**Kick-off: vineyard robot with arm**

Growers and survey contractors want soil probes set and collected, and vines looked at close up, without sending a person down every row. We'll build a small electric wheeled carrier with a jointed arm, a gripper and a camera near the hand. Cutting isn't part of this product.

- **Volume:** 50 a year.
- **Cost:** works cost under €15,000. One-off tooling under €10,000.
- **Size and mass:** at most 700 mm long and 500 mm wide. At most 40 kg, so that two people can lift it into a van.
- **Ground:** 60 mm clearance, slopes of 10°, and a turn at the row's end within 1 m with the arm drawn in.
- **Driving:** 1.2 m/s between jobs.
- **Power:** 24 V, four hours of mixed work.
- **Arm:** grips 550 mm ahead of the nose and 1,000 mm above the ground, and comes back to a spot within 5 mm. It handles 6.8 kg, wanted over the whole reach.
- **Gripper:** 147 N at the fingers, and it keeps hold if power fails. It opens 100 mm. The usual probe has a 16 mm shaft.
- **Weather:** the arm works in wet foliage and gets hosed down: IP67. The carrier stands in rain.
- **Foliage:** nothing on the arm may catch shoots.
- **Safety:** one stop button takes power from every drive, whatever the software does, and the arm must not drop.
- **Service:** battery changed in the row with one hand tool at most. The arm comes off as a unit.
- **Interfaces:** the charging dock has two contacts 196 mm apart, 205 mm above the ground. Customers' tools plug into a nine-pin D-sub near the hand.

We have an assembly hall, a general machine shop, sheet-metal work with welding, and printers. Regular suppliers cover casting, moulding, forging, extrusion, gears, coating, rubber, circuit boards and drive components.

---

### What the rows ask for

I plan on 36 kg plus 6.8 kg of load. A 10° slope pulls with 42.8 × 9.81 × sin 10° = 73 N. Turning costs more than climbing, and a load held ahead of the nose tries to tip the carrier. Those two cases set the layout.

### Turning inside 1 m

| Option | Result |
|---|---|
| Steered front wheels, 35° lock | Turning radius 281 / tan 35° = 400 mm at the rear axle; the front corner sweeps about 1.4 m. Out. |
| Skid steering, a motor in each wheel | Turns on the spot, but needs four motors and controllers |
| Skid steering, one gearmotor a side | Turns on the spot; chains link the axles. Chosen. |

The fenders' corners sweep 0.72 m. The wheelbase is 281 mm, which leaves 27 mm between the 254 mm tyres. A longer one would resist tipping better but scrub harder.

At a friction of 0.7, a skid turn takes about 0.7 × 353 N × 0.14 m / 0.35 m = 99 N a side, or 12.6 Nm at the wheels, and 14.9 with the load aboard. A 200 W motor gives 0.64 Nm × 20 × 19/15 × 0.88 = 14 Nm, with 28 Nm at peak for a loaded turn.

Each gearmotor is 118 mm long behind its flange, so two can't share an axis across a hull 194 mm wide inside. The left one drives the rear axle and the right one the front. Short chains spare them exact alignment.

### Where the arm stands

On the middle of the deck the arm would be steadier, but its grip would reach only 489 mm beyond the nose. With the turret 154 mm ahead of centre it reaches 643 mm.

The price is payload. At full stretch the load hangs 783 mm ahead of the front axle: 6.8 × 0.783 = 5.3 kg m. The whole 36 kg, centred between the axles, gives only 36 × 0.1405 = 5.1. The stretched arm takes off more. The carrier would tip, and the 4 kg that the mass limit leaves for ballast wouldn't stop it. So the controller keeps to a load chart at 80% of the estimated tipping load.

### Strong joints, and a cheaper turret

Shoulder and elbow share the design of a coaxial cartridge: crossed-roller bearing, size 20 strain-wave set, frameless motor and brake. A worm at the shoulder would be cheaper, but the turret's worm set gives 22 Nm and the shoulder needs 61. The turret only turns the arm against a slope, so there the worm wins. It locks itself, and so saves a brake.

| Axis | Worst need | Available |
|---|---|---|
| Turret | under 13 Nm on 10° | 1.38 × 50 × 0.32 = 22 Nm |
| Shoulder | 6.0 kg (the chart's most at full reach, over the tail) × 9.81 × 0.731 m + about 18 for the arm = 61 Nm | motor 0.65 × 160 × 0.75 = 78; reducer 120 peak and 64 average, which is only 5% over a sum with an estimate in it, so the average over a job has to be worked out |
| Elbow | about 30 Nm | 0.65 × 120 × 0.75 = 58 Nm |
| Roll | none from the load eye, which doesn't turn with the hand; 6.8 kg taken 20 mm off axis in the jaws = 1.3 Nm | 6 Nm |
| Grip | 147 N at the pads | 800 × 22 / 108 = 163 N before friction |

At the shoulder's peak, six spring pins carry the flexible cup's torque with 120 / (6 × 0.012) = 1,667 N each. The turret bearing sees about 66 Nm of tilt, or 66 / 0.068 = 970 N across its roller circle.

The upper arm is a box 59 deep and 48 wide with 3 mm walls. At the shoulder's 61 Nm the bending stress is about 6 MPa, so the walls are there for machining and screws. It is split lengthwise, which opens it for its pocket and the elbow's screws.

### No cable outside

Both cartridges have a hollow shaft with a 10 mm bore through the cable tube. Three thin cables run from a plug in the arm's foot through turret, shoulder, upper arm and elbow. The grip motor turns with the hand and gets its current through a slip ring.

### A hand that holds without power

A motor turns an M8 screw, and a bronze pull rod swings both fingers by a cross pin. The screw locks itself, so a power cut doesn't open the hand. Each jaw is a V with two rubber pads, which centres a 16 mm shaft. Heavy loads hang from an eye, not from the fingers.

The eye is a 5 mm plate that two M3 screws hold on the wrist block, put on only for such a load. Fixed to the gripper block, it would stand out 45 mm among the shoots, and its load would turn the hand with up to 66.7 N × 72.5 mm = 4.8 Nm. With the hand pointing down, the load pulls 46 mm beside the middle of the screws, which stand 38 mm apart. The nearer one then carries 66.7 × (46/38 + 1/2) = 114 N, which is little for an M3.

### Fifty a year, with little tooling

Seven large moulds for the shell would use up the tooling money, so the shell is printed. Castings would need patterns and still have their bearing seats machined, so the links are milled.

| Pieces | Material | Process and what it asks |
|---|---|---|
| Hull, bulkheads, battery guides | aluminium 5052, 3 mm | laser, fold, weld; pressed-in nuts |
| Cross members, motor brackets, deck, tray, load eye | aluminium 5052, 2 to 5 mm | laser, some folded |
| Shell, caps, covers | PA12 | powder printing; even walls, screw posts |
| Base housing, cheek, upper arm, forearm, wrist block | aluminium 6061 | milling; pocket corners to suit the cutter |
| Cartridge housings, flanges, axle housings, hubs | aluminium 6061 | turning; seats on one axis |
| Axles | steel 42CrMo4 | turning, milled keyseats |
| Roll gear and pinion | steel 42CrMo4 | hobbing, hardening |
| Spindle, lead screw | stainless 303 | turning |
| Pull rod | phosphor bronze | turning, milling |
| Finger plates | aluminium 7075 | laser, reaming, hard anodising |
| Gaskets | EPDM, foam | laser |

Motors, reducers, worm set, bearings, seals, chains, tyres, rims and battery are bought.

### Stop button and battery

The button opens one line that feeds the coils of the main contactor and the precharge relay, the wheel controller's enable input, and the gate drivers and brakes of shoulder and elbow. The shoulder's brake is good for 1 × 160 = 160 Nm at the joint, so the reducer's peak of 120 Nm sets the limit, about twice the 61 needed.

The 25.9 V, 20 Ah pack stands between the axles. It allows 518 Wh / 4 h = 130 W on average.

### Building and mending it

1. Weld and coat the hull. Fit axles, gearmotors and chains; the motors and idle axles slide 1.5 mm each way to set the slack.
2. Fit the electronics tray, the cross members, the shell and deck, and then the wheels.
3. Build the two cartridges and the wrist on the bench, then the arm. Gripper block and cheeks are reamed together and stay a set.
4. Lower the arm onto two dowels and a blind-mating plug, and drive four M6 screws. One lies under the shoulder, so the turret is run aside to reach it.
5. Put the battery in last. Its hatch has two thumb screws and two M4 screws.

### Check against the brief

| Target | Verdict |
|---|---|
| 700 × 500 mm | Carrier met: 602 over the charging pins, about 435 over the tyres; with the arm folded, to be tested |
| 40 kg | Budget 33.9 kg, piece estimate near 36; to be weighed |
| 60 mm clearance | Met: 72 under the tail |
| Turn within 1 m | Carrier 0.72 m; with the arm drawn in, to be tested |
| 10° slope | Drive and brakes suffice: 4.6 Nm a side to hold, against 7. Load is limited by the chart |
| 1.2 m/s | Met unloaded with the arm in: 1.6. Loaded, or with the arm ahead, it creeps at 0.3 |
| 24 V, four hours | 24 V met; hours to be tested |
| Reach 550 ahead, 1,000 up | Met, one at a time: 643 ahead at the shoulder's height, and 1,139 straight up, though on a slope the controller keeps the tool below 700 until tipping tests have confirmed the chart and its sum. Missed together: at 1,000 up it grips only 341 ahead. Does the buyer need both at once? |
| 6.8 kg over the whole reach | **Missed.** Ahead at full reach about 2.2 kg on the level and 0.7 on 10°, as estimates. A load on the eye hangs 148 mm behind the jaws, so it gets only 643 − 148 = 495 ahead of the nose, short of the 550; farther out the jaws must hold it, which is to be tested. As the chart also ends at 5.4 kg abeam, the full load takes a foot let down at each corner before a lift; how far out they stand, and whether 4 kg is enough for them, has to be worked out. The shoulder then holds 6.8 × 9.81 × 0.731 + 18 = 67 Nm at full stretch, so its average over a job must be checked against the reducer's 64; or will the chart do? |
| Return within 5 mm | The worm's play gives 0.08 / 31.25 × 770 = 2 mm; the whole arm to be tested |
| Grip 147 N, held without power | Leaves 10% for friction at mid-travel; to be tested |
| Opens 100 mm | Met: about 115 at the pads' inner ends |
| IP67 arm, rainproof carrier | To be tested; several arm joints rely on liquid sealant |
| Nothing to catch shoots | Not met yet. The cables all run inside, and the load eye is off except to hang a load, though the model shows it in place. But the breather stands 11 mm proud of the forearm's lid, about 1 mm from the camera's boss, and the D-sub's cap 7 mm proud of its cover. Both need a flush form or a smooth fairing, and then a trial in foliage |
| Stop button | The contactor cuts the main supply of every drive. The precharge relay's coil is fed by the button's line too; that its path opens is to be tested. Shoulder and elbow have brakes. The roll axis has none, as only 2.5 mm are free behind its motor. The load eye sits on the wrist block, so its load can't turn the hand; a lopsided tool in the jaws may, which is to be tested |
| Battery, arm removal | Met with the arm parked clear of the hatch: one hex key opens it; the arm lifts off whole |
| Dock and D-sub | Met: contacts at 196 and 205 mm; port on the forearm |
| Camera near the hand | Met: on the forearm, its window about 150 mm behind the middle of the pads |
| Cost | Not costed: works cost and tooling have to be summed from quotes, against €15,000 and €10,000. Served by the printed shell, folded hull, worm turret and two drive motors |

Weak spots, all of them open:

- On a slope, the chart holds only with the tool up to 700 mm high. Above that the controller works out the tipping load from the joint angles. Until tipping tests have confirmed the chart, and then this sum, it keeps the tool below 700 on a slope.
- Software alone keeps the arm off the carrier. A hand on the hood could be crushed, so switches on turret, shoulder and elbow must open the button's line first; at which angles, and how the arm is then driven clear, has to be worked out. The line's way back takes a sixth signal contact in the arm's plug.
- If the turret is held against an obstacle without end, its motor driver may overheat and rely on its thermal cut-out. The worm holds without current, so the turret's board must cut it at a standstill; after what time, has to be worked out from the driver's heat at its 1.8 A limit.

The model that follows has neither the feet nor the joint switches. Its release waits for the switches, the turret's current cut, a smooth breather and port cap, the costing, the tipping tests and the buyer's two answers.

design.py (build123d, millimetres) builds the pieces and their assembly, and ends with product, the parts list, where each made piece names the folder of its shop programs. Its other words: bodies: what moves as one, the first standing still; joins: how the copies of a body hold; joints: a tree, each at 0 in the pose drawn; holds_by: the pair that keeps a setting, or hand, or load; loose: taken away before the rest moves; stops: copies that meet at the end of a range; loops: pins that close a linkage; couples: gears, screws, belts and cables; rolls: how it runs on the floor; cables: drawn only; order: each copy with the way it comes from, and how far; show: about six seconds of the product at work; along: threaded on before the wire is fixed; carries: the load of its use; yearly: how many are made in a year; spec: the ratings, loads, sizes and flows of such a product; drives: what moves each axis; tools: tool points with their payload; tolerances: datums, sizes and fits that matter, by piece. Part 1 of 4:

FILE: design.py
"""Skid-steered vineyard carrier with a five-axis arm: turret, shoulder, elbow, wrist roll and grip."""

import math
from collections import defaultdict
from contextlib import contextmanager

from build123d import *


ADD, CUT, COMMON = Mode.ADD, Mode.SUBTRACT, Mode.INTERSECT
HANGING = (Align.CENTER, Align.CENTER, Align.MAX)
CENTRE = [(0, 0)]
PITCH = {3: 0.5, 4: 0.7, 5: 0.8, 6: 1.0, 8: 1.25}  # ISO 261 coarse
CLEARANCE = {3: 3.4, 4: 4.5, 5: 5.5, 6: 6.6, 8: 9.0}  # ISO 273 medium
CLINCH = {3: (4.2, 6.3, 1.5), 4: (5.4, 7.9, 2), 5: (6.4, 8.7, 2), 6: (8.7, 11, 4)}  # self-clinching nuts: shank, body, height
STANDOFF_HOLE = 4.2
PILOT = 2.4  # for 2.9 tapping screws in nylon
LEAD = 0.5  # lead-in chamfer
BOND = 0.04  # play of a bonded round seat
K6, N7 = 0.01, 0.01  # what a bearing's seat is over its size on a shaft, and under it in a housing
NIP = 0.2  # a bearing's clamp stands so far off its seat, and bears on the ring alone
SEAM = 0.4  # gap between covers
GASKET, SEATED = 1.5, 1.2  # a rubber gasket, free and squeezed by a fifth
FOAM, HATCH_GAP, FOAM_WIDTH = 2.4, 1.6, 5  # a closed-cell gasket: free, squeezed by a third, and its width


def polar(diameter, count, start=0.0):
    """Points on a bolt circle."""
    return around(diameter, [start + k * 360 / count for k in range(count)])


def around(diameter, angles, centre=(0, 0)):
    return [(centre[0] + diameter / 2 * math.cos(math.radians(a)), centre[1] + diameter / 2 * math.sin(math.radians(a))) for a in angles]


def grid(us, vs):
    return [(u, v) for u in us for v in vs]


def both(v):
    return (-v, v)


def shifted(points, by):
    return [(p[0] + by[0], p[1] + by[1], *p[2:]) for p in points]


def symmetric(half):
    """An outline from its half at positive v."""
    return half + [(u, -v, *r) for u, v, *r in reversed(half)]


def upright(points):
    return [(v, u, *r) for u, v, *r in points]


# ---------------------------------------------------------------- running gear

chain_pitch, chain_width, sprocket_teeth, motor_teeth = 9.525, 13.5, 19, 15  # ISO 606 06B-1
wheelbase = 29.5 * chain_pitch  # 78 links
axle_x = wheelbase / 2
motor_behind = 61.6  # each gearmotor lies so far behind the axle that it drives: 30 links
tyre_d, tyre_width, tread_blocks = 254, 84, 36
axle_z = tyre_d / 2
wheel_plane = 75  # tyre centre, outboard of the hull
wheel_bolts = polar(70, 4)
wheel_turn = 90 - 3.5 * 360 / sprocket_teeth  # how the driven wheels stand
rim_sheet = 2
housing_screws, chain_take_up = polar(70, 4, 45), 1.5  # idle axles and gearmotors slide so far each way to set their chains
axle_d, axle_end_d, collar_d, motor_shaft_d = 20, 18, 30, 14
hub_key, sprocket_key, motor_key = (6, 20, 66), (6, 25, -31), (5, 25, -28)  # DIN 6885: width, length, place
sprocket_face, sprocket_length, tooth_width, chain_spacing = -17, 28, 5.3, 18.2
chain_plane = sprocket_face - tooth_width / 2
motor_chain_plane = chain_plane - chain_spacing
axle_hub, motor_hub = (45, sprocket_face - sprocket_length, sprocket_face), (34, -40.5, -15.5)  # a sprocket's hub: diameter, from and to
# Sprockets: teeth, the planes of their rings, bore, key, hub, and the set screw's angle and place
SPROCKETS = {"Sprocket": (sprocket_teeth, [chain_plane], axle_end_d, sprocket_key, axle_hub, (105, -29)),
             "Double sprocket": (sprocket_teeth, [chain_plane, motor_chain_plane], axle_end_d, sprocket_key, axle_hub, (-115, -29)),
             "Motor sprocket": (motor_teeth, [motor_chain_plane], motor_shaft_d, motor_key, motor_hub, (90, -25))}
drive_face_y, drive_screws, drive_spigot = 46, polar(52, 4, 45), 32  # gearmotor flange
motor_x = {1: -axle_x - motor_behind, -1: axle_x - motor_behind}  # on the left and on the right

# Turned pieces are given as corners: diameter, place along the axis, and a chamfer where there is one.
axle_housing_profile = [(42 - N7, -6, LEAD), (50, -6, LEAD), (50, 0), (84, 0, LEAD), (84, 8, LEAD), (52, 8), (52, 50, 1), (42 - N7, 50, LEAD),
                        (42 - N7, 30), (37, 30), (37, 6), (42 - N7, 6)]
axle_profile = [(0, axle_hub[1]), (axle_end_d - 0.02, axle_hub[1], LEAD), (axle_end_d - 0.02, sprocket_face), (axle_d + K6, sprocket_face, 0.3), (axle_d + K6, -7.3), (19, -7.3), (19, -6),
                (axle_d + K6, -6), (axle_d + K6, 42), (25, 42), (25, 43), (collar_d, 43, LEAD), (collar_d, 52, 0.3), (19.98, 52), (19.98, 78, LEAD), (9.4, 78), (9.4, 82), (12, 82),
                (12, 95, 1.3), (0, 95)]
hub_profile = [(axle_d, 52, 0.3), (36, 52, LEAD), (36, 63), (86, 63, LEAD), (86, 73, LEAD), (32, 73), (32, 80, LEAD), (axle_d, 80, LEAD)]

# ---------------------------------------------------------------- hull and frame

hull_rear, hull_front, hull_half, hull_bottom, hull_top, hull_sheet = -250, 215, 100, 76, 212, 3
hull_floor, hull_inside, flange_half = hull_bottom + hull_sheet, hull_half - hull_sheet, 122
flange_line = 113  # row of holes in the hull's flanges
fender_screws_x, mount_x = (-200, -60, 50, 195), (-170, -20, 80)
hull_drains = grid((-200, 196), both(78))
bulkhead_x = (hull_rear + 2, hull_front - 2 - hull_sheet)
camera_z = 160
plate_screws = [(y, 112) for y in both(26)] + [(y, 185) for y in both(70)]
camera_screws = [(y, camera_z) for y in both(15)]
bracket_sheet, bracket_radius, bracket_width, bracket_screws = 5, 7.5, 70, grid(both(24), (-2, 18))
battery_size, battery_x, battery_socket, battery_play = (104, 120, 180), -50, (-34, -45), 1  # it lifts out through the deck's hatch
pad_size, pad_thickness, pad_squeezed, floor_pads_x = (36, 80), 4, 2.8, both(28)  # foam under and over the battery
battery_z = hull_floor + pad_squeezed
guide_width, guide_top, guide_foot = 70, 200, 28
deck_top, deck_sheet, deck_rear, deck_front = 307, 3, -146, 235
member_x, member_width, member_sheet, member_foot, member_screw_z = (-124, 28, 128), 40, 4, 182, 194
member_screws_x, deck_screw_y, deck_fixings_y = both(10), 72, both(40)
deck_drains = grid([206], both(42))  # they empty into the scanner's slot
thumb_screws = grid(member_x[:1], both(deck_screw_y))
hatch_rear, hatch_front, hatch_half, hatch_top = -131.5, 12, 81.5, deck_top + HATCH_GAP + deck_sheet
hatch_opening, hatch_opening_at, hatch_screws = (108, 123), (battery_x, 0), grid([3.5], both(73.5))  # over the battery, beside the fuses
handle_x, handle_half, handle_top = -102, 61, 351
handle_screws = [(handle_x + 2, y) for y in both(40)]
mount_height = 8
shelf_z, shelf_rear, shelf_front, shelf_half, tray_sheet = hull_top + mount_height, -232, 126, 88, 2  # electronics tray
shelf_units = {"Computer": ((66, 42), (104, 80, 36), (0, 34)), "Radio": ((-204, -14), (50, 44, 18), (0, 16)), "Contactor": ((-165, -64), (44, 44, 48), (0, 16)),
               "Wheel controller": ((64, -45), (100, 70, 28), (44, 0)), "Fuse holder": ((-124, -42), (26, 84, 24), (0, 36))}  # place, size and one of two screws
unit_foot = 3
power_board_at, power_board_size = (-172, 46), (100, 64)
power_board_holes = grid(both(45), both(27))
power_board_plugs = {"supply": (44, 12), "run": (45, -10), "coil": (16, 26), "charge": (32, 26), "computer": (-44, 13), "radio": (-45, -3), "stop": (-44, -14),
                     **{f"button {k + 1}": (-33 + 11 * k, 27) for k in range(4)}, **{f"sonar {k + 1}": (-33 + 12 * k, -27) for k in range(4)}, "lamp 1": (14, -27), "lamp 2": (24, -27)}

# ---------------------------------------------------------------- shell

shell_half, shell_wall, seam_z = 126, 3, 293
shell_inside = shell_half - shell_wall
tail_x, tail_top, tail_front, shell_bottom = -305, 189, -215, 74
hood_knee, hood_slope, hood_front, hood_seam_x = (-188, 335), 35, -132, -266
hood_view = [(tail_x, tail_top - 20), (tail_x, hood_knee[1] - (hood_knee[0] - tail_x) * math.tan(math.radians(hood_slope))), hood_knee,
             (hood_front - 9, hood_knee[1]), (hood_front, hood_knee[1] - 10), (hood_front, tail_top - 20)]
slope = Plane((hood_knee[0], 0, hood_knee[1]), x_dir=(0, -1, 0), z_dir=(-math.sin(math.radians(hood_slope)), 0, math.cos(math.radians(hood_slope))))
screen_at, screen_size = (-38, -50), (148, 70)  # on the slope: to the right, and up from the knee
stop_at, buttons_at = (88, -78), [(-96 + 41 * k, -127) for k in range(4)]
main_switch_at, charge_pins_at = (0, 222), [(y, 205) for y in both(98)]
hood_screws, hood_panel_line = [(-198, 299), (-192, 307), (-149, 299)], [(-186, 328), (-186, 305), (-195, 292)]
tail_screw = (-274, 196)
deck_screws = [(x, 299) for x in (-99, -37, 37, 78, 117, 139)]
bumper_screws = [(168, 250), (204, 250)]
sonar_at, sonar_d, sonar_panel = (0, 284), 18, (24, 308)
front_sonars = grid((-76, -48, 48, 76), [229])  # a sender and a receiver on each side
seam_line = [(hood_seam_x, tail_top), (hood_seam_x, 268), (-230, seam_z), (-sonar_panel[0], seam_z), (-sonar_panel[0], sonar_panel[1]),
             (sonar_panel[0], sonar_panel[1]), (sonar_panel[0], seam_z)]
slot_x, slot_floor, slot_roof = 150, 282, 303  # the scanner's slot under the nose
rail_top, rail_inside, nose_x, nose_top, scallop_r = 326, 82, 281, 346, 75
lamps_at, lamp_d, lamp_recess = [(y, 329) for y in both(50)], 14, 1.2
nose_ports = [(y, 312) for y in (-98, -46, 46, 98)]
front_x, bumper_x, bumper_bottom = 228, 278, 249
scanner_x, scanner_screws = 203, grid(both(19), both(19))
window_view = symmetric([(-27, 5), (-9, 19), (9, 19), (27, 5)])
# Fender: x, height at the shell, height at the crease, and the outer edge's distance and height.
fender_rows = [(-298, 254, 250, 198, 250), (-254, 284, 281, 200, 271), (-232, 296, 283, 200, 272), (-82, 296, 283, 200, 272), (-62, 295, 281, 186, 272),
               (-34, 268, 259, 181, 253), (34, 268, 259, 181, 253), (60, 295, 281, 192, 273), (82, 296, 283, 200, 273), (209, 296, 282, 200, 273), (243, 262, 256, 198, 251)]
fender_crease = 150

# ---------------------------------------------------------------- arm: axes and pose

turret_x, turret_swing = 154, -68
shoulder = (38, 408)  # from the turret's axis, and above the ground
payload = 6.8  # kg
upper_arm_rise, elbow = 4, (350, 32)  # the elbow as seen from the shoulder, along and across the upper arm
elbow_bend, forearm_offset, roll_offset = 89.5, 62, 5

# ---------------------------------------------------------------- joint cartridge, measured from its output face

drum_d, seat_d, cup_d, spline_d = 84, 76, 54, 70
drum_end, ring_split, mount_flange = 19, 7.5, 5
cross_roller, roller_at = (50, 66, 8), 6
roller_end, roller_seat = roller_at + cross_roller[2], cross_roller[1] - N7
# The size 20 cup set: 21.5 between its two seats, a circular spline 70 x 7.5 with 16 holes on 62, and a boss 32 with a bore of 16.
flexspline_at, flexspline_boss, flexspline_bore, cup_length, spline_width = 17.5, 32, 16, 21.5, 7.5
spline_at = flexspline_at + cup_length
shield_at = spline_at + spline_width
shield_end, mount_face, cup_end = shield_at + 3, shield_at + 6, shield_at + 34
rotor_bearings, rotor_bearing_width = (shield_at + 3.5, shield_at + 27.5), 5
stator_stack, winding_room = (shield_at + 9.5, shield_at + 26.5), (48, 30, shield_at + 30)  # the room for the rear end turns: outside, inside and floor
brake_length, pillar_height = 10, 5
brake_end = cup_end + brake_length
board_at = brake_end + pillar_height
nonius_d, nonius_top = 30, board_at - 1.3  # the output encoder's ring, 0.4 under its chip
cap_end = 110
clamp_sheet, clamp_screws = 3, polar(43, 6)
link_pilot, link_floor = 22, 5
link_screws, link_dowel = polar(39, 6, 30), [(-19.5, 0)]
ring_circle, cup_screws, cup_pins = 75, polar(24, 6), polar(24, 6, 30)  # spring pins carry the flexspline's torque, and take up the scatter of its holes
ring_screws, spline_holes = polar(ring_circle, 6), polar(62, 16, 90)
mount_screws, hold_screws = [p for k, p in enumerate(spline_holes) if k % 8], spline_holes[::8]
brake_screws, lead_hole = polar(38, 3, 60), around(44, [120])
cap_screws, cap_recess, cap_top_d, cap_wall, cap_tongue, cable_hole_x, cable_hole_d = polar(76, 3, 60), 70, 73, 2.5, 22, 49, 12
rotor_d, rotor_flat, tube_d = 17, 7.7, 12
joint_board_d = 62
seal_ring_profile = [(63, 1, LEAD), (drum_d, 1, LEAD), (drum_d, ring_split - NIP), (cross_roller[1], ring_split - NIP), (cross_roller[1], roller_at), (63, roller_at)]
output_flange_profile = [(12.03, -3, LEAD), (link_pilot - 0.03, -3, LEAD), (link_pilot - 0.03, 0), (55, 0), (55, roller_at, LEAD), (50 + K6, roller_at),
                         (50 + K6, roller_end - NIP, LEAD), (flexspline_boss, roller_end - NIP), (flexspline_boss, flexspline_at, LEAD), (flexspline_bore - 0.03, flexspline_at),
                         (flexspline_bore - 0.03, flexspline_at + 2.5, LEAD), (12.03, flexspline_at + 2.5, LEAD)]
gear_housing_profile = [(roller_seat, ring_split, LEAD), (drum_d, ring_split), (drum_d, drum_end), (seat_d - 0.04, drum_end), (seat_d - 0.04, 23), (72.8, 23), (72.8, 25.65),
                        (seat_d - 0.04, 25.65), (seat_d - 0.04, mount_face - 0.5, 1), (spline_d, mount_face - 0.5, LEAD), (spline_d, spline_at), (55, spline_at), (55, flexspline_at),
                        (59, flexspline_at), (59, roller_end), (roller_seat, roller_end)]
rotor_collar = (rotor_bearings[0] + rotor_bearing_width, rotor_bearings[1])
shield_profile = [(23, shield_at, LEAD), (spline_d - 0.03, shield_at, LEAD), (spline_d - 0.03, shield_end), (30, shield_end), (30, rotor_collar[0]), (26 - N7, rotor_collar[0], LEAD),
                  (26 - N7, rotor_bearings[0]), (23, rotor_bearings[0])]
rear_seat = rotor_bearings[1] + rotor_bearing_width + 0.2
motor_cup_profile = [(50 + BOND, shield_end, LEAD), (spline_d - 0.05, shield_end, LEAD), (spline_d - 0.05, mount_face), (cup_d, mount_face), (cup_d, cup_end, LEAD), (23, cup_end),
                     (23, rear_seat), (26 - N7, rear_seat), (26 - N7, rotor_collar[1], LEAD), (winding_room[0], rotor_collar[1]), (winding_room[0], stator_stack[1]), (50 + BOND, stator_stack[1])]
rotor_flats = [(spline_at + 0.5, shield_at - 1), (cup_end + 1, brake_end)]
rotor_shaft_profile = [(13, rotor_flats[0][0]), (rotor_d + K6, rotor_flats[0][0], LEAD), (rotor_d + K6, rotor_collar[0]), (20, rotor_collar[0]), (20, rotor_collar[1], LEAD),
                       (rotor_d + K6, rotor_collar[1]), (rotor_d + K6, brake_end, LEAD), (13, brake_end)]
arm_half = 24
arm_centre = drum_end + arm_half  # the upper arm's middle plane

# ---------------------------------------------------------------- arm base and turret, about the turret's axis

lid_sheet, base_top, base_rear, base_half, base_wall = 3, 338, -134, 66, 6
base_bottom, base_step, base_roof, plate_recess = deck_top + lid_sheet, 333, 334.5, 0.8
neck_d, turret_d, neck_top, turret_face, turret_top, lug_top = 102, 106, 350, 351, 359, 324
base_lugs = grid([x - turret_x for x in member_x[1:]], both(deck_screw_y))
base_lid_screws = [(x, y) for x in (-108, -60) for y in both(63)] + [(-131, 0), (24, 63), (50.5, 0), (10, -49.5)]
base_dowels, partition_x, grease_room_d = [(47.5, 16), (-39.5, -60.3)], (-41, -38), 90
arm_plug_at, arm_plug_opening = (-62, 0), (11.5, 27.5)  # D-sub 7W2, shell size A: it mates as the arm is set on its dowels
arm_plug_screws = shifted(grid([0], both(16.65)), arm_plug_at)
duct_half, duct_top, duct_wall, duct_d = 6.5, base_bottom + 4.5, 1, 19
turret_wider = 10  # the turret's bearing, seal and seal ring are so much wider than those of shoulder and elbow
turret_roller, turret_ring_screws = (cross_roller[0] + turret_wider, cross_roller[1] + turret_wider, cross_roller[2]), polar(ring_circle + turret_wider, 6)
turret_seal_ring_profile = [(d + turret_wider, *rest) for d, *rest in seal_ring_profile]
worm_module, wheel_teeth, worm_pitch_d, worm_z, wheel_width, wheel_d = 1.25, 50, 17.5, 322, 10, 66.5  # a lead angle of 4.1 degrees
worm_lead, wheel_pitch_d = math.pi * worm_module, worm_module * wheel_teeth
worm_y = (worm_pitch_d + wheel_pitch_d) / 2
worm_d, worm_half, worm_backlash, worm_collar, worm_bearing_width = worm_pitch_d + 2 * worm_module, 12, 0.08, 24, 5
worm_profile = [(0, -41), (12 + K6, -41, LEAD), (12 + K6, -worm_collar), (14.4, -worm_collar), (14.4, -worm_half), (worm_d, -worm_half), (worm_d, worm_half), (14.4, worm_half),
                (14.4, worm_collar), (12 + K6, worm_collar), (12 + K6, 28.7, LEAD), (0, 28.7)]
wheel_pilot, wheel_top, turret_end = 24, worm_z + wheel_width / 2, turret_face - roller_end
wheel_screws, wheel_counterbore = polar(34, 6), 4.2
turret_clamp_profile = [(20, wheel_top - 8), (wheel_pilot - 0.03, wheel_top - 8, LEAD), (wheel_pilot - 0.03, wheel_top), (50, wheel_top, LEAD), (50, wheel_top + 1.5), (63, wheel_top + 1.5, LEAD),
                        (63, turret_end, 0.2), (wheel_pilot - 0.03, turret_end), (wheel_pilot - 0.03, turret_end + 2.5, LEAD), (20, turret_end + 2.5)]
carrier_rear, carrier_front, carrier_inner, carrier_half, shim_sheet = -42, worm_collar + worm_bearing_width, 15, 12, 4
carrier_outer = base_half - base_wall - shim_sheet - worm_y
carrier_screws = grid((-8, 16), both(7))
carrier_end_screws = grid(both(11.5), both(8.3))  # about the worm's axis
cover_screws = [carrier_end_screws[1], carrier_end_screws[2]]
small_motor_d, small_motor_length, turret_motor_length, small_motor_screws, small_plate = 22, 62, 76, polar(17, 3, 90), 3
turret_board_size, turret_board_holes, turret_board_at = (60, 36), grid(both(26), both(14)), (-93, -39)
turret_board_plugs = {"link": (-10, 13), "motor": (-6, -13), "axis encoder": (13, 14)}
encoder_head_at = (0, -24.5)
encoder_head_screws = shifted(grid(both(8), [0]), encoder_head_at)
turret_profile = [(12, turret_end + 3), (wheel_pilot, turret_end + 3), (wheel_pilot, turret_end + NIP, LEAD), (turret_roller[0] + K6, turret_end + NIP, LEAD),
                  (turret_roller[0] + K6, turret_face - roller_at), (65, turret_face - roller_at, LEAD), (65, turret_face), (turret_d, turret_face, LEAD), (turret_d, turret_top, 1),
                  (14.4, turret_top), (14.4, turret_top - 1.1), (12, turret_top - 1.1)]
foot_screws, hub_screws, foot_dowels = [(-16, -38), (5.5, -40.5)], around(38, (150, 210)), [(-16, -22), (10, 12)]
foot_dowel_hole = 4.02  # the dowels are pressed into the disc, and a slip fit in the cheek
cheek_y, cheek_r, cheek_tail, foot_half = (-57, -arm_centre), 45, (3, 401, 27), 24
cheek_fins = [(-17, 378), (-8, 373), (1, 370), (10, 367), (19, 363)]
cheek_cable_hole = (-9, 386)
cheek_cover_screws = [(-15, 406), (22, 437), (24, 375)]
shoulder_bumper_screws = around(74, (85, -70), shoulder)
bumper_split = shoulder[0] - 6

# ---------------------------------------------------------------- upper arm, from the shoulder's axis

arm_wall, arm_root_r, arm_end_r = 3, 44, 36
# Arcs of the outline, counter-clockwise: centre and radius, negative where it is hollow.
arm_view = [(0, 0, arm_root_r), (132, -51, -60), (312, -3, -12), (*elbow, arm_end_r), (152, 23, 45), (92, 74, -30)]
arm_near_screws = [(78, 36), (62, -10), (318, 16)]
arm_far_screws = [(150, 61), (150, 16), (236, 61), (236, 16), (304, 61)]
arm_dowels, arm_dowel_d, arm_dowel_depth = [(104, 10), (266, 61)], 5, 7
arm_dowel_line = math.degrees(math.atan2(arm_dowels[1][1] - arm_dowels[0][1], arm_dowels[1][0] - arm_dowels[0][0]))
arm_dowel_slot = around(2, (arm_dowel_line, arm_dowel_line + 180), arm_dowels[1])  # the near half takes the second dowel in a slot that points at the first
elbow_bumper_screws, elbow_dimple = around(61, (44, -98), elbow), around(42, [-60], elbow)
arm_grooves, arm_groove_span = [24 + 7 * k for k in range(5)], (142, 316)
crank_slope = 90 + math.degrees(math.atan2(arm_view[1][1], arm_view[1][0]) - math.acos((arm_root_r - arm_view[1][2]) / math.hypot(*arm_view[1][:2])))
crank_band, crank_band_half, crank_band_depth = (16, 90), 15, 1  # a recess along the crank's underside
elbow_boss_d, elbow_boss_top, elbow_plug_d = 34, 29, 52
elbow_plug_profile = [(0, arm_half - link_floor), (elbow_plug_d - 0.05, arm_half - link_floor, 0.3), (elbow_plug_d - 0.05, 20), (elbow_plug_d - 3.2, 20), (elbow_plug_d - 3.2, 22.65),
                      (elbow_plug_d - 0.05, 22.65), (elbow_plug_d - 0.05, arm_half), (elbow_boss_d, arm_half), (elbow_boss_d, elbow_boss_top, 1), (0, elbow_boss_top)]

# ---------------------------------------------------------------- forearm: x from the elbow's axis, z toward the camera

hub_half, forearm_back, forearm_front, forearm_end, forearm_wall, forearm_floor = 19, -30, 29, 212, 6, -22
narrow_half, wide_half, side_cover, forearm_lid = 24, 34, 5, 3
hub_far = narrow_half  # the hub's far face
lid_seat, lid_top = forearm_front + SEATED, forearm_front + SEATED + forearm_lid
cap_faces = {"Shoulder": arm_centre + arm_half, "Elbow": drum_end + hub_half + hub_far}  # from each cartridge's output face
forearm_step = (107, 117)
forearm_plan = [(39, hub_half), (62, hub_half, 8), (67, narrow_half, 3), (forearm_step[0], narrow_half, 6.5), (forearm_step[1], wide_half, 3), (forearm_end, wide_half)]
lid_screws = [(x, s * y) for x, y in ((52, 16), (90, 21), (128, 31), (164, 31), (196, 31)) for s in (-1, 1)]
side_cover_screws = [(x, -25) for x in (73, 136, 196)]
boss_start, boss_half, boss_top, vent_at = 124, 22, 62, (117.5, 17)
pod_start, pod_end, pod_half, pod_top, lens_z, snout_d, snout_end = 126, 214, 25, 88, 73, 30, 231
pod_screws, pod_cable_x = grid((150, 198), both(14)), 140
dsub_at, dsub_screws = (146, 6), [(146, 6 + z) for z in both(12.5)]  # DE-9
roll_head_at, roll_head_size = (179.5, roll_offset), (10, 22, 10.5)  # reads the wrist's angle
roll_head_screws = shifted(grid([0], both(8)), roll_head_at)
motor_board_size, motor_board_holes, board_spacer = (60, 50), grid(both(26), both(21)), 2
forearm_board_x, holder_screws = 156, [(101, y) for y in both(12)]
floor_thread, floor_hole = 5.2, 6.1  # blind in the sealed wall, for a bottoming tap
wrist_encoder_plug = (17, 10.6)  # on the board, clear of the spindle's cap
wrist_end, wrist_half, post_top, wrist_floor = 238, 25, 194, 208
wrist_screws, wrist_thread = [(203, -17), (206, 23.5)], 7.1
nose_screws = [(wrist_end - 3.5, roll_offset + z) for z in both(19)]  # for the load eye or a tool's bracket; M3 x 5 screws blank the holes
eye_sheet, eye_hole, eye_at = 5, 11, (232.5, -41)  # the load eye is screwed on only to hang a load, and stays clear of the turning hand
eye_view = [(231.2, 29, 3), (231.2, -30, 3), (222, -30, 4), (222, -52, 9), (243, -52, 9), (243, 29, 3)]
roll_plate_screws = [(y, 24) for y in both(23)]
roll_module, roll_teeth, pinion_teeth, gear_at, gear_width = 1, 40, 17, 198, 8
roll_motor_z = roll_offset + roll_module * (roll_teeth + pinion_teeth) / 2
spindle_top, spindle_face, spindle_key = 184, 245, (4, 8, 202.8)
spindle_screws, cap_screw_at = around(37, (20, 160, 200, 340)), 190
spindle_profile = [(16.2, spindle_top, LEAD), (25.98, spindle_top, LEAD), (25.98, 208.5), (30 + K6, 208.5, LEAD), (30 + K6, 231), (32, 231, LEAD), (32, 239), (46, 239, LEAD), (46, spindle_face, LEAD),
                   (19.97, spindle_face), (19.97, 247, LEAD), (15.2, 247, 0.3), (15.2, 244.5), (12, 244.5), (12, 204), (16.2, 204)]
spindle_cap_profile = [(10, spindle_top - small_plate), (34, spindle_top - small_plate, LEAD), (34, gear_at), (26, gear_at, LEAD), (26, spindle_top), (10, spindle_top)]
roll_gear_profile = [(26, gear_at, LEAD), (roll_module * (roll_teeth + 2), gear_at), (roll_module * (roll_teeth + 2), gear_at + gear_width), (33, gear_at + gear_width, 0.8),
                     (33, wrist_floor), (26, wrist_floor, LEAD)]
pinion_profile = [(6, post_top + 0.5, LEAD), (roll_module * (pinion_teeth + 2), post_top + 0.5), (roll_module * (pinion_teeth + 2), gear_at + gear_width + 0.5), (6, gear_at + gear_width + 0.5)]
screw_d, screw_end = 8, 245
lead_screw_profile = [(6, 185), (14, 185, LEAD), (14, 199), (screw_d - 0.02, 199), (screw_d - 0.02, 210), (6.2, 210), (6.2, 213), (screw_d, 213), (screw_d, screw_end, 1), (0, screw_end), (0, 195), (6, 195)]

# ---------------------------------------------------------------- gripper: z along the roll axis from the elbow, x the way it opens

block_end, block_half, block_wide, cheek_sheet = 256, 12.3, 31, 5
gripper_screws, gripper_dowels = grid(both(11), [250.5]), grid(both(25.5), [250.5])  # the dowels carry the grip's force
pivot, pivot_d, pin_z = (22, 272), 6, 266
finger_sheet, finger_core, finger_inner = 4, 11.9, 3.8
finger_open, finger_shut = 32, -3  # 70 degrees between the two fingers, from squeezed pads to a gap of 147
lever_angle = math.degrees(math.atan2(pivot[1] - pin_z, pivot[0]))
rod_travel = [pivot[0] * math.tan(math.radians(a - lever_angle)) + pivot[1] - pin_z for a in (finger_shut, finger_open)]
finger_bolts = [(-5, 21), (-5, 56), (-1, 77), (-3, 99)]  # from the pivot: outward, and toward the tip
finger_length, finger_face, pad_face, pad_length, pad_width, pad_sheet = 126, -10, 8, 30, 6.5, 2
jaw_half, jaw_lean = 7, 25  # each jaw is a V of 130 degrees about the roll axis, with a pad on each flank
jaw_root = (pad_face + pad_sheet) / math.cos(math.radians(jaw_lean)) - pivot[0]
pad_reach = finger_length - 3 - pad_length / 2  # from the pivot to the middle of a pad
finger_arcs = [(0, 0, 9), (11, 45, -10), (-33, 83, 42), (finger_face + 3, finger_length - 3, 3), (finger_face - 42, 68, -42), (-10, 38, 6)]
rod_top, tongue_start, tongue_half = 220, 255.5, 3.5
pull_rod_profile = [(screw_d, rod_top, LEAD), (11.95, rod_top, LEAD), (11.95, pin_z + 7, LEAD), (0, pin_z + 7), (0, 252), (6.8, 252), (6.8, 248), (screw_d, 248)]
probe_top, probe_end = 346, 461


# ================================================================ sketches and features


def outline(corners):
    """A face through corners (u, v), or (u, v, radius) where they are rounded."""
    face = Face(Wire.make_polygon([Vector(c[0], c[1]) for c in corners]))
    for u, v, radius in (c for c in corners if len(c) > 2):
        face = face.fillet_2d(radius, [face.vertices().sort_by_distance((u, v, 0))[0]])
    return face if face.normal_at().Z > 0 else -face


def belt(arcs):
    """A face of arcs (u, v, radius) and their common tangents, counter-clockwise; a negative radius is hollow."""
    runs = []
    for (u, v, r), (u2, v2, r2) in zip(arcs, arcs[1:] + arcs[:1]):
        heading = math.atan2(v2 - v, u2 - u) - math.asin((r2 - r) / math.hypot(u2 - u, v2 - v))
        out = Vector(math.sin(heading), -math.cos(heading))
        runs.append((Vector(u, v) + out * r, Vector(u2, v2) + out * r2))
    edges = []
    for (start, end), (following, _) in zip(runs, runs[1:] + runs[:1]):
        edges += [Edge.make_line(start, end), Edge.make_tangent_arc(end, (end - start).normalized(), following)]
    return Face(Wire(edges))


def disc(diameter, at=(0, 0)):
    return Face(Wire.make_circle(diameter / 2, Plane((*at, 0))))


def oblong(u0, u1, v0, v1, radius=None):
    return outline([(u, v, radius) if radius else (u, v) for u, v in ((u0, v0), (u1, v0), (u1, v1), (u0, v1))])


def panel(size, at=(0, 0), radius=None):
    return oblong(at[0] - size[0] / 2, at[0] + size[0] / 2, at[1] - size[1] / 2, at[1] + size[1] / 2, radius)


def slot(a, b, width):
    return belt([(*a, width / 2), (*b, width / 2)])


def hexagon(across_flats):
    return outline(polar(across_flats / math.cos(math.pi / 6), 6))


def inset(face, by):
    """The face with its edge moved inward."""
    return Face(face.faces()[0].outer_wire().offset_2d(-by, kind=Kind.INTERSECTION)) if by else face


def eased(sketch, radius, hollow=False):
    """The sketch with its sharp corners rounded: those that stand out, or the hollow ones."""
    face = sketch.faces()[0]
    sharp = []
    for corner in face.vertices():
        inside = sum(face.is_inside(Vector(corner) + Vector(*p)) for p in polar(0.2, 24, 3))
        if (inside > 13) if hollow else (inside < 11):
            sharp.append(corner)
    return face.fillet_2d(radius, sharp)


def pad(sketch, axis, start, end, mode=ADD):
    """Extrudes along x a sketch in (y, z), along y one in (x, z), along z one in (x, y), or along a plane's normal."""
    start, end = sorted((start, end))
    if axis == "y":
        axis, start, end = Plane.XZ, -end, -start
    plane = {"x": Plane.YZ, "z": Plane.XY}[axis] if isinstance(axis, str) else axis
    return extrude(plane.offset(start) * sketch, end - start, dir=plane.z_dir, mode=mode)


def chamfered(profile):
    """The corners of a turned profile as (radius, place), its chamfers worked in."""
    points = [Vector(c[0] / 2, c[1]) for c in profile]
    corners = []
    for k, corner in enumerate(profile):
        beside = (points[k - 1], points[(k + 1) % len(points)])
        corners += [points[k] + (p - points[k]).normalized() * corner[2] for p in beside] if len(corner) > 2 else [points[k]]
    return [(p.X, p.Y) for p in corners]


def spun(sketch, at=Location(), mode=ADD):
    """Revolves a sketch in (radius, place) about the z axis of a location."""
    return revolve(at * (Plane.XZ * sketch), Axis(at), mode=mode)


def turned(profile, at=Location(), mode=ADD):
    return spun(outline(chamfered(profile)), at, mode)


def spots(axis, level, points, side=1):
    """Places on a face, each with its z pointing out of that face."""
    k = "xyz".index(axis)
    way = tuple(side * (i == k) for i in range(3))
    return [Plane((*p[:k], level, *p[k:2]), z_dir=way).location for p in points]


def holes(places, diameter, depth, mode=CUT):
    with Locations(*places):
        Cylinder(diameter / 2, depth, align=HANGING, mode=mode)


def posts(places, diameter, depth):
    holes(places, diameter, depth, ADD)


def countersinks(places, diameter, depth):
    with Locations(*places):
        Cone(diameter / 2 - depth, diameter / 2, depth, align=HANGING, mode=CUT)


def bores(places, diameter, depth):
    """A fitting bore with its lead-in."""
    holes(places, diameter, depth)
    countersinks(places, diameter + 2 * LEAD, LEAD)


def tapped(places, size, depth, through=False):
    holes(places, size, depth)
    if not through:
        holes(places, round(size - PITCH[size], 1), depth + 2.5 * PITCH[size])


def cleared(places, size, depth):
    holes(places, CLEARANCE[size], depth)


def countersunk(places, size, depth):
    """For ISO 10642 heads."""
    cleared(places, size, depth)
    countersinks(places, 2.24 * size, (2.24 * size - CLEARANCE[size]) / 2)


def counterbored(places, size, depth, head):
    cleared(places, size, depth)
    holes(places, {3: 6, 4: 8}[size], head)


def rim(part, axis, end):
    """The outer edges of the part's first (0) or last (-1) face along an axis."""
    return part.faces().filter_by(axis).sort_by(axis)[end].outer_wire().edges()


def bent(points, thickness, radius=None):
    """Section of a bent sheet: its middle line through points, the bends at a radius or at one thickness inside."""
    line = [Vector(*p) for p in points]
    ways = [(b - a).normalized() for a, b in zip(line, line[1:])]
    sides = ([], [])
    for k, p in enumerate(line):
        before, after = ways[max(k - 1, 0)], ways[min(k, len(ways) - 1)]
        turn = before.cross(after).Z
        left = Vector(0, 0, 1).cross(before + after if turn else before) * (thickness / 2)
        for side, sign in zip(sides, (1, -1)):
            q = p + left * sign
            side.append((q.X, q.Y, (radius or thickness) + (0 if turn * sign > 0 else thickness)) if turn else (q.X, q.Y))
    return outline(sides[0] + sides[1][::-1])


def tooth_gaps(module, teeth, backlash, helix=0.0):
    """The gaps of an involute gear at 20 degrees, a tooth standing on x."""
    lean = math.cos(math.radians(helix))
    pitch = module * teeth / 2 / lean
    pressure = math.atan(math.tan(math.radians(20)) / lean)
    base, root, tip = pitch * math.cos(pressure), pitch - 1.25 * module, pitch + 1.25 * module

    def involute(r):
        angle = math.acos(min(base / r, 1))
        return math.tan(angle) - angle

    radii = [root + (tip - root) * k / 7 for k in range(8)]
    half = [math.pi / 2 / teeth + backlash / 2 / pitch - involute(pitch) + involute(r) for r in radii]
    flanks = [[Vector(r * math.cos(a), side * r * math.sin(a)) for r, a in zip(radii, half)] for side in (-1, 1)]
    gap = Face(Wire([Edge.make_spline(flanks[0]), Edge.make_line(flanks[0][-1], flanks[1][-1]), Edge.make_spline(flanks[1][::-1]), Edge.make_line(flanks[1][0], flanks[0][0])]))
    return [Rot(0, 0, (k + 0.5) * 360 / teeth) * gap for k in range(teeth)]


def key_seat(key, shaft_d):
    """A closed keyseat on the shaft's +x side, to DIN 6885."""
    width, length, place = key
    pad(slot((0, place - (length - width) / 2), (0, place + (length - width) / 2), width), "x", shaft_d / 2 - 0.6 * width, shaft_d / 2 + 1, CUT)


def keyway_top(key, shaft_d):
    return shaft_d / 2 + 0.4 * key[0] + 0.3


def keyway(key, shaft_d, start, end, radius=None):
    pad(oblong(0, keyway_top(key, shaft_d), *both(key[0] / 2), radius), "z", start, end, CUT)


# ================================================================ hull and frame

hull_section = [(-flange_half, hull_top - hull_sheet / 2), (-hull_half + hull_sheet / 2, hull_top - hull_sheet / 2), (-hull_half + hull_sheet / 2, hull_bottom + hull_sheet / 2)]
hull_section += [(-y, z) for y, z in reversed(hull_section)]
member_section = [(y * (hull_inside - member_sheet / 2), z) for y, z in ((-1, member_foot), (-1, deck_top - deck_sheet - member_sheet / 2), (1, deck_top - deck_sheet - member_sheet / 2), (1, member_foot))]
bracket_section = [(drive_face_y + bracket_sheet / 2, axle_z + 34), (drive_face_y + bracket_sheet / 2, hull_floor + bracket_sheet / 2), (drive_face_y - 60, hull_floor + bracket_sheet / 2)]
guide_section = [(hull_sheet / 2, guide_top), (hull_sheet / 2, hull_floor + hull_sheet / 2), (guide_foot, hull_floor + hull_sheet / 2)]
drive_floor_screws = [(motor_x[side] + x, side * y) for side in (-1, 1) for x, y in bracket_screws]
deck_fixings = grid(member_x, deck_fixings_y)
leg_screws = [(x + dx, member_screw_z) for x in member_x for dx in member_screws_x]
axle_holes = [(x, axle_z) for x in both(axle_x)]
housing_holes = [p for at in axle_holes for p in shifted(housing_screws, at)]
unit_screws = {name: [(s * screw[0], s * screw[1]) for s in (-1, 1)] for name, (_, _, screw) in shelf_units.items()}
shelf_screws = [p for name, (at, _, _) in shelf_units.items() for p in shifted(unit_screws[name], at)]


def make_hull():
    with BuildPart() as part:
        pad(bent(hull_section, hull_sheet), "x", hull_rear, hull_front)
        for side in (-1, 1):
            idle = [(side * axle_x + shift, axle_z) for shift in both(chain_take_up)]
            pad(slot(*idle, 50.3) + disc(50.3, (-side * axle_x, axle_z)), "y", side * hull_inside, side * hull_half, CUT)
            holes(spots("y", side * hull_half, housing_holes, side), CLINCH[6][0], hull_sheet)
            cleared(spots("y", side * hull_half, leg_screws, side), 5, hull_sheet)
        cleared(spots("z", hull_top, grid(fender_screws_x, both(flange_line))), 3, hull_sheet)
        cleared(spots("z", hull_top, grid(mount_x, both(flange_line))), 4, hull_sheet)
        for x, y in drive_floor_screws:
            pad(slot((x - chain_take_up, y), (x + chain_take_up, y), CLEARANCE[6]), "z", hull_bottom, hull_floor, CUT)
        holes(spots("z", hull_floor, hull_drains), 6, hull_sheet)
    return part.part


def make_bulkhead():
    with BuildPart() as part:
        pad(outline([(-hull_inside, hull_floor, hull_sheet), (hull_inside, hull_floor, hull_sheet), (hull_inside, hull_top - 6), (-hull_inside, hull_top - 6)]), "x", 0, hull_sheet)
        holes(spots("x", hull_sheet, [(0, camera_z)]), 16, hull_sheet)
        cleared(spots("x", hull_sheet, camera_screws), 3, hull_sheet)
        holes(spots("x", hull_sheet, plate_screws), CLINCH[4][0], hull_sheet)
    return part.part


def make_cross_member():
    with BuildPart() as part:
        pad(bent(member_section, member_sheet), "x", *both(member_width / 2))
        holes(spots("z", deck_top - deck_sheet, grid([0], both(deck_screw_y))), CLINCH[6][0], member_sheet)
        holes(spots("z", deck_top - deck_sheet, grid([0], deck_fixings_y)), CLINCH[3][0], member_sheet)
        for side in (-1, 1):
            holes(spots("y", side * hull_inside, grid(member_screws_x, [member_screw_z]), side), CLINCH[5][0], member_sheet)
    return part.part


def make_motor_bracket():
    with BuildPart() as part:
        pad(bent(bracket_section, bracket_sheet, bracket_radius), "x", *both(bracket_width / 2))
        holes(spots("y", drive_face_y, [(0, axle_z)], -1), drive_spigot + 0.3, bracket_sheet)
        cleared(spots("y", drive_face_y, shifted(drive_screws, (0, axle_z)), -1), 5, bracket_sheet)
        holes(spots("z", hull_floor, bracket_screws, -1), CLINCH[6][0], bracket_sheet)
    return part.part


def make_battery_guide():
    with BuildPart() as part:
        pad(bent(guide_section, hull_sheet), "x", *both(guide_width / 2))
    return part.part


def make_battery_pad():
    with BuildPart() as part:
        pad(panel(pad_size, radius=4), "z", 0, pad_thickness)
    return part.part


def make_deck_hatch_gasket():
    with BuildPart() as part:
        pad(panel([s + 2 * FOAM_WIDTH for s in hatch_opening], radius=2 + FOAM_WIDTH) - panel(hatch_opening, radius=2), "z", 0, FOAM)
    return part.part


def open_deck(margin):
    """The deck between hood, rails and nose, with a margin round it."""
    return oblong(hood_front - margin, turret_x - 10 + margin, *both(rail_inside + margin)) + disc(2 * (scallop_r + margin), (turret_x, 0))


def make_deck_gasket():  # under the hood's wall, the rails and the nose
    with BuildPart() as part:
        pad(open_deck(FOAM_WIDTH) - open_deck(0), "z", 0, FOAM)
    return part.part


def make_rail_gasket():  # between the hood and a rail's end
    foot = deck_top + FOAM
    with BuildPart() as part:
        pad(outline([(rail_inside, foot), (shell_inside - 4, foot), (shell_inside - 4, rail_top - 5), (104, rail_top - 1), (rail_inside, rail_top - 1)]), "z", 0, FOAM)
    return part.part


def make_electronics_tray():
    with BuildPart() as part:
        pad(oblong(shelf_rear, shelf_front, *both(shelf_half), 8), "z", 0, tray_sheet)
        for x in mount_x:
            pad(panel((24, 2 * flange_line + 14), (x, 0), 5), "z", 0, tray_sheet)
        pad(panel([s + 8 for s in battery_size[:2]], (battery_x, 0), 4), "z", 0, tray_sheet, CUT)
        cleared(spots("z", tray_sheet, grid(mount_x, both(flange_line))), 4, tray_sheet)
        holes(spots("z", tray_sheet, shelf_screws), CLINCH[4][0], tray_sheet)
        holes(spots("z", tray_sheet, shifted(power_board_holes, power_board_at)), STANDOFF_HOLE, tray_sheet)
    return part.part


def make_deck_plate():
    with BuildPart() as part:
        pad(outline(symmetric([(deck_rear, hull_half, 6), (190, hull_half, 20), (deck_front, 50, 20)])), "z", deck_top - deck_sheet, deck_top)
        cleared(spots("z", deck_top, grid(member_x, both(deck_screw_y))), 6, deck_sheet)
        pad(panel(hatch_opening, hatch_opening_at, 2), "z", deck_top - deck_sheet, deck_top, CUT)
        holes(spots("z", deck_top, hatch_screws), CLINCH[4][0], deck_sheet)
        holes(spots("z", deck_top, deck_drains), 9, deck_sheet)
        holes(spots("z", deck_top, shifted(base_dowels, (turret_x, 0))), 5, deck_sheet)
        pad(panel(arm_plug_opening, shifted([arm_plug_at], (turret_x, 0))[0], 2), "z", deck_top - deck_sheet, deck_top, CUT)
        countersunk(spots("z", deck_top, deck_fixings + shifted(arm_plug_screws, (turret_x, 0))), 3, deck_sheet)
    return part.part


def make_deck_hatch():
    with BuildPart() as part:
        pad(oblong(hatch_rear, hatch_front, *both(hatch_half), 5), "z", hatch_top - deck_sheet, hatch_top)
        for screws, size in ((thumb_screws, 6), (hatch_screws, 4), (handle_screws, 3)):
            cleared(spots("z", hatch_top, screws), size, deck_sheet)
    return part.part


# ================================================================ axles


def make_axle_housing():
    with BuildPart() as part:
        turned(axle_housing_profile)  # seats for two 6004 bearings and a 30 x 42 seal
        for x, y in housing_screws:
            pad(slot((x - chain_take_up, y), (x + chain_take_up, y), CLEARANCE[6]), "z", 0, 8, CUT)
    return part.part


def make_axle():
    with BuildPart() as part:
        turned(axle_profile)  # DIN 471 groove at the inner end, M12 at the outer
        key_seat(hub_key, axle_d)
        key_seat(sprocket_key, axle_end_d)
    return part.part


def make_hub():
    with BuildPart() as part:
        turned(hub_profile)
        tapped(spots("z", wheel_plane - rim_sheet, wheel_bolts), 8, 10, through=True)
        keyway(hub_key, axle_d, 52, 80)
    return part.part


# ================================================================ shell


def below_seam(gap):
    """Side view of all that the fenders' walls fill."""
    return inset(outline([(hood_seam_x, 100), *seam_line[1:], (slot_x, seam_z), (slot_x, slot_floor), (front_x + 60, slot_floor), (front_x + 60, 100)]), -gap)

def hood_body(wall):
    with BuildPart() as part:
        pad(inset(outline(hood_view), wall), "y", *both(shell_half - wall))
        fillet([e for e in part.edges() if e.center().X < hood_front - 12 and e.center().Z > tail_top - 10], 7 - wall)
    return part.part


def make_hood():
    with BuildPart() as part:
        add(hood_body(0))
        add(hood_body(shell_wall), mode=CUT)
        pad(oblong(tail_x - 1, 0, 100, tail_top + SEAM), "y", *both(130), CUT)
        pad(below_seam(SEAM), "y", *both(130), CUT)
        pad(oblong(hood_front - 5, 0, 100, deck_top + HATCH_GAP), "y", *both(shell_inside), CUT)
        pad(panel([s + 6 for s in screen_size], screen_at, 5), slope, -6, -1)
        pad(panel([s + SEAM for s in screen_size], screen_at, 3), slope, -3.5, 1, CUT)
        pad(panel([s - 8 for s in screen_size], screen_at, 3), slope, -7, 0, CUT)
        holes([slope.location * Pos(*stop_at)], 22.3, shell_wall)  # IEC 60947-5-1 hole
        holes([slope.location * Pos(*p) for p in buttons_at], 16.2, shell_wall)
        holes(spots("x", tail_x, [main_switch_at], -1), 22.3, shell_wall)
        cleared(spots("x", tail_x, charge_pins_at, -1), 6, shell_wall)
        for side in (-1, 1):
            cleared(spots("y", side * shell_half, hood_screws + [tail_screw], side), 3, shell_wall)
            for start, end in zip(hood_panel_line, hood_panel_line[1:]):
                pad(slot(start, end, 0.8), "y", side * (shell_half - 0.8), side * shell_half, CUT)
    return part.part


def tail_body(wall):
    with BuildPart() as part:
        top = outline(symmetric([(tail_x + wall, shell_half - wall, 7 - wall), (tail_front + wall, shell_half - wall)]))
        bottom = outline(symmetric([(hood_seam_x - 2 + wall, hull_half + 4 - wall, 7 - wall), (tail_front + wall, hull_half + 4 - wall)]))
        loft([Pos(0, 0, shell_bottom - 2) * bottom, Pos(0, 0, tail_top) * top], ruled=True)
        split(bisect_by=Plane.XY.offset(shell_bottom - 2 + wall), keep=Keep.TOP)
    return part.part


def make_tail():
    with BuildPart() as part:
        add(tail_body(0))
        add(tail_body(shell_wall), mode=CUT)
        posts(spots("x", bulkhead_x[0], plate_screws), 15, 70)
        pad(oblong(tail_front - shell_wall, tail_front, *both(shell_half)) - oblong(tail_x, 0, *both(hull_half + SEAM)), "z", shell_bottom - 1, tail_top)  # splash walls
        add(tail_body(0), mode=COMMON)
        pad(oblong(motor_x[1] - 34, tail_front + 10, -12, 28, 4), "z", shell_bottom - 3, hull_bottom, CUT)  # clears the left gearmotor's screws
        cleared(spots("x", bulkhead_x[0], plate_screws), 4, 5)
        holes(spots("x", bulkhead_x[0] - 4, plate_screws), 9.5, 70)
        for side in (-1, 1):
            pad(oblong(tail_screw[0] - 7, tail_screw[0] + 7, tail_top - 8, tail_top), "y", side * 116, side * (shell_inside + 0.5))
            pad(oblong(tail_screw[0] - 7, tail_screw[0] + 7, tail_top, tail_screw[1] + 6), "y", side * 116, side * shell_inside)
            pad(oblong(tail_front - shell_wall, tail_front, side * (hull_half + SEAM), side * (shell_inside - SEAM)), "z", tail_top, hull_top - 2 * hull_sheet)
            holes(spots("y", side * shell_inside, [tail_screw], side), PILOT, 7)
    return part.part


def fender_section(x):
    """The fender's section at x, its rows blended over 16 mm."""

    def row(at):
        a, b = next(((a, b) for a, b in zip(fender_rows, fender_rows[1:]) if at <= b[0]), fender_rows[-2:])
        return [p + (q - p) * (at - a[0]) / (b[0] - a[0]) for p, q in zip(a[1:], b[1:])]

    root, crease, y, z = (sum(column) / 5 for column in zip(*(row(x + d) for d in (-8, -4, 0, 4, 8))))
    top = [(shell_inside, root), (shell_half + 3, root), (fender_crease, crease), (y - 9, z + 1)]
    under = [(y, z - 6), (y - 3, z - 6), (y - 9, z - 2), (fender_crease, crease - 3), (shell_inside, crease - 3), top[0]]
    edges = [Edge.make_line((x, *a), (x, *b)) for run in (top, under) for a, b in zip(run, run[1:])]
    lip = Edge.make_bezier((x, *top[-1]), (x, y - 1, z - 1), (x, *under[0]))
    return Face(Wire(edges[:3] + [lip] + edges[3:]))


def make_left_fender():
    start, end = fender_rows[0][0], fender_rows[-1][0]
    with BuildPart() as part:
        loft([fender_section(start + (end - start) * k / 60) for k in range(61)])
        pad(oblong(slot_x, end, slot_floor + 0.5, 320), "y", 100, 210, CUT)
        pad(oblong(start - 1, end + 1, 200, 320) - below_seam(0) & oblong(start - 1, slot_x, 200, 320), "y", 100, shell_half + SEAM, CUT)
        wall = [(hood_seam_x, tail_top + SEAM), *seam_line[1:], (slot_x, seam_z), (slot_x, slot_floor - 1), (205, slot_floor - 1), (front_x, 266), (front_x, hull_top - hull_sheet),
                (tail_front + 20, hull_top - hull_sheet), (tail_front, tail_top + SEAM)]
        pad(outline(wall), "y", shell_inside - 0.01, shell_half)
        for x in fender_screws_x:  # feet on the hull's flange
            pad(oblong(x - 8, x + 8, flange_line - 6, shell_inside), "z", hull_top, hull_top + 10)
        holes(spots("z", hull_top, grid(fender_screws_x, [flange_line]), -1), PILOT, 10)
        for x, z in hood_screws + deck_screws:  # tabs behind the seam
            pad(oblong(x - 6, x + 6, seam_z - 9, z + 5), "y", shell_inside - 7, shell_inside)
        holes(spots("y", shell_inside, hood_screws + deck_screws), PILOT, 7)
        cleared(spots("y", shell_half, bumper_screws), 3, 4)
        holes(spots("y", shell_half, [sonar_at]), sonar_d + 0.2, 4)
        holes(spots("y", shell_half, [(-247, 199)]), 11, 4)  # vent
    return part.part


def make_right_fender():
    with BuildPart() as part:
        add(make_left_fender())
        mirror(about=Plane.XZ, mode=Mode.REPLACE)
    return part.part


def deck_body(wall):
    """The rails and the nose that rises from them."""
    with BuildPart() as rails:
        ends = [(hood_front + HATCH_GAP - wall, 320), (200, 312)]
        loft([Plane.YZ.offset(x) * outline(upright(symmetric([(seam_z - 10, shell_half - wall), (z - wall / 2, shell_half - wall, 6 - wall), (rail_top - wall, 106 - wall / 4, 12)]))) for x, z in ends], ruled=True)
    with BuildPart() as nose:
        front = upright(symmetric([(seam_z - 10, shell_half + 1), (324, shell_half + 1), (330, 106), (nose_top, 70)]))
        pad(inset(outline(front), wall), "x", 170, nose_x)
        pad(inset(outline([(186, seam_z - 10), (186, 318), (214, nose_top + 1), (nose_x - 7, nose_top + 1), (nose_x, nose_top - 7), (nose_x, seam_z - 10)]), wall), "y", *both(130), COMMON)
        pad(inset(outline(symmetric([(160, 132), (266, 132), (nose_x + 1, 108)])), wall), "z", 270, 360, COMMON)
        if not wall:
            fillet([e for e in nose.edges() if e.center().Z > seam_z], 2)
    with BuildPart() as part:
        add([rails.part, nose.part])
        if wall:
            pad(oblong(180, 210, seam_z - 10, 306), "y", *both(shell_inside))
        pad(oblong(hood_front - 10, turret_x - 10, *both(rail_inside + wall)), "z", 280, 360, CUT)
        spun(outline([(0, 280), (scallop_r + wall, 280), (scallop_r + wall, rail_top - 4 - wall / 2), (scallop_r + 22 + wall, nose_top + 6 - wall / 2), (0, nose_top + 6)]), Pos(turret_x, 0, 0), CUT)
    return part.part


def make_deck_shell():
    with BuildPart() as part:
        add(deck_body(0))
        add(deck_body(shell_wall) & Pos(0, 0, slot_roof + 2) * Solid.make_box(600, 300, 100, Plane((-300, -150, 0))), mode=CUT)
        pad(oblong(hood_front - 1, slot_x + 2, *both(shell_inside)), "z", 270, slot_roof + 3, CUT)
        pad(outline(symmetric([(deck_rear, hull_half + 1), (191, hull_half + 1), (deck_front + 1, 51)])), "z", 270, deck_top + HATCH_GAP, CUT)
        pad(below_seam(SEAM) + oblong(slot_x, nose_x + 1, 270, slot_roof), "y", *both(130), CUT)
        holes(spots("x", nose_x, lamps_at), lamp_d + 0.2, 5)
        for y, z in lamps_at:
            pad(slot((y, z), (y, z - 3), 19), "x", nose_x - lamp_recess, nose_x, CUT)
        holes(spots("x", nose_x, nose_ports), 7, 2)  # blind
        for side in (-1, 1):
            cleared(spots("y", side * shell_half, deck_screws, side), 3, shell_wall)
    return part.part


def bumper_body(wall):
    half = shell_inside - 0.01
    with BuildPart() as part:
        view = [(slot_x + SEAM - 2 * wall, 240 - 2 * wall), (slot_x + SEAM - 2 * wall, slot_floor), (209, slot_floor), (243, 256), (243, bumper_bottom), (front_x, bumper_bottom),
                (front_x - 17, bumper_bottom), (front_x - 17, 240 - 2 * wall)]
        pad(inset(outline(view[:5] + view[6:]), wall), "y", *both(half - wall))
        pad(inset(outline(symmetric([(200, 96), (250, 91, 6), (bumper_x, 57, 6)])), wall), "z", bumper_bottom + wall, slot_floor - wall)
    return part.part


def make_bumper():
    with BuildPart() as part:
        add(bumper_body(0))
        add(bumper_body(shell_wall), mode=CUT)
        pad(oblong(200, front_x - 1, *both(60)), "z", 230, bumper_bottom + 5, CUT)
        back = symmetric([(slot_x + SEAM, shell_inside - 0.01), (slot_x + 4, shell_inside - 0.01), (180, 50)])
        pad(outline(back) - outline(symmetric([(slot_x - 1, shell_inside - 3), (slot_x + 1, shell_inside - 3), (177, 49)])), "z", slot_floor - 1, slot_roof - SEAM)
        holes(spots("z", slot_floor, [(scanner_x, 0)]), 41, shell_wall)
        cleared(spots("z", slot_floor, shifted(scanner_screws, (scanner_x, 0))), 3, shell_wall)
        for side in (-1, 1):
            posts(spots("y", side * (shell_inside - 1), bumper_screws, side), 9, 8)
            holes(spots("y", side * shell_inside, bumper_screws, side), PILOT, 9)
    return part.part


def make_front_plate():
    back = hull_front + SEAM
    with BuildPart() as part:
        pad(outline(symmetric([(back, hull_half + 1), (front_x, 88, 4)])), "z", shell_bottom, hull_top + 1)
        pad(oblong(back, front_x, *both(shell_inside - SEAM)), "z", hull_top + SEAM, bumper_bottom - SEAM)
        pad(outline(symmetric([(back - 1, hull_half - 2), (front_x - shell_wall, 86)])), "z", shell_bottom + shell_wall, bumper_bottom, CUT)
        pad(oblong(back - 1, front_x - shell_wall, *both(shell_inside - 3)), "z", hull_top + 3, bumper_bottom, CUT)
        posts(spots("x", front_x - 1, plate_screws), 12, front_x - 1 - bulkhead_x[1] - hull_sheet)
        cleared(spots("x", front_x, plate_screws), 4, 20)
        window = outline(shifted(window_view, (0, camera_z)))
        pad(inset(window, -3), "x", front_x - 5, front_x - 1)
        pad(inset(window, -0.3), "x", front_x - 3, front_x, CUT)
        pad(inset(window, 3), "x", front_x - 6, front_x, CUT)
        holes(spots("x", front_x, front_sonars), sonar_d + 0.2, shell_wall)
    return part.part


def make_front_window():
    with BuildPart() as part:
        pad(outline(window_view), "z", 0, 2)
    return part.part


def make_handle():
    with BuildPart() as part:
        loft([Pos(handle_x, 0, z) * panel((width, 2 * half), radius=4) for z, width, half in ((hatch_top, 27, handle_half + 2), (handle_top, 17, handle_half))], ruled=True)
        fillet(rim(part, Axis.Z, -1), 3)
        loft([Pos(handle_x, 0, z) * panel((width, 2 * handle_half - 6), radius=2) for z, width in ((hatch_top, 21), (handle_top - 3, 12))], ruled=True, mode=CUT)
        for _, y in handle_screws:
            pad(oblong(handle_x - 11, handle_x + 11, y - 4, y + 4), "z", hatch_top, hatch_top + 14)
        holes(spots("z", hatch_top, handle_screws, -1), PILOT, 12)
    return part.part


# ================================================================ arm base and turret


def base_plan():
    box = outline([(base_rear, -base_half, 6), (-18, -base_half, 6), (0, -30), (41, 20), (41, base_half, 14), (base_rear, base_half, 6)])
    return eased(box + disc(neck_d + 8), 8, hollow=True)


def base_foot():
    return eased(base_plan() + [slot((x, y), (x, y * 0.7), 16) for x, y in base_lugs], 4.2, hollow=True)
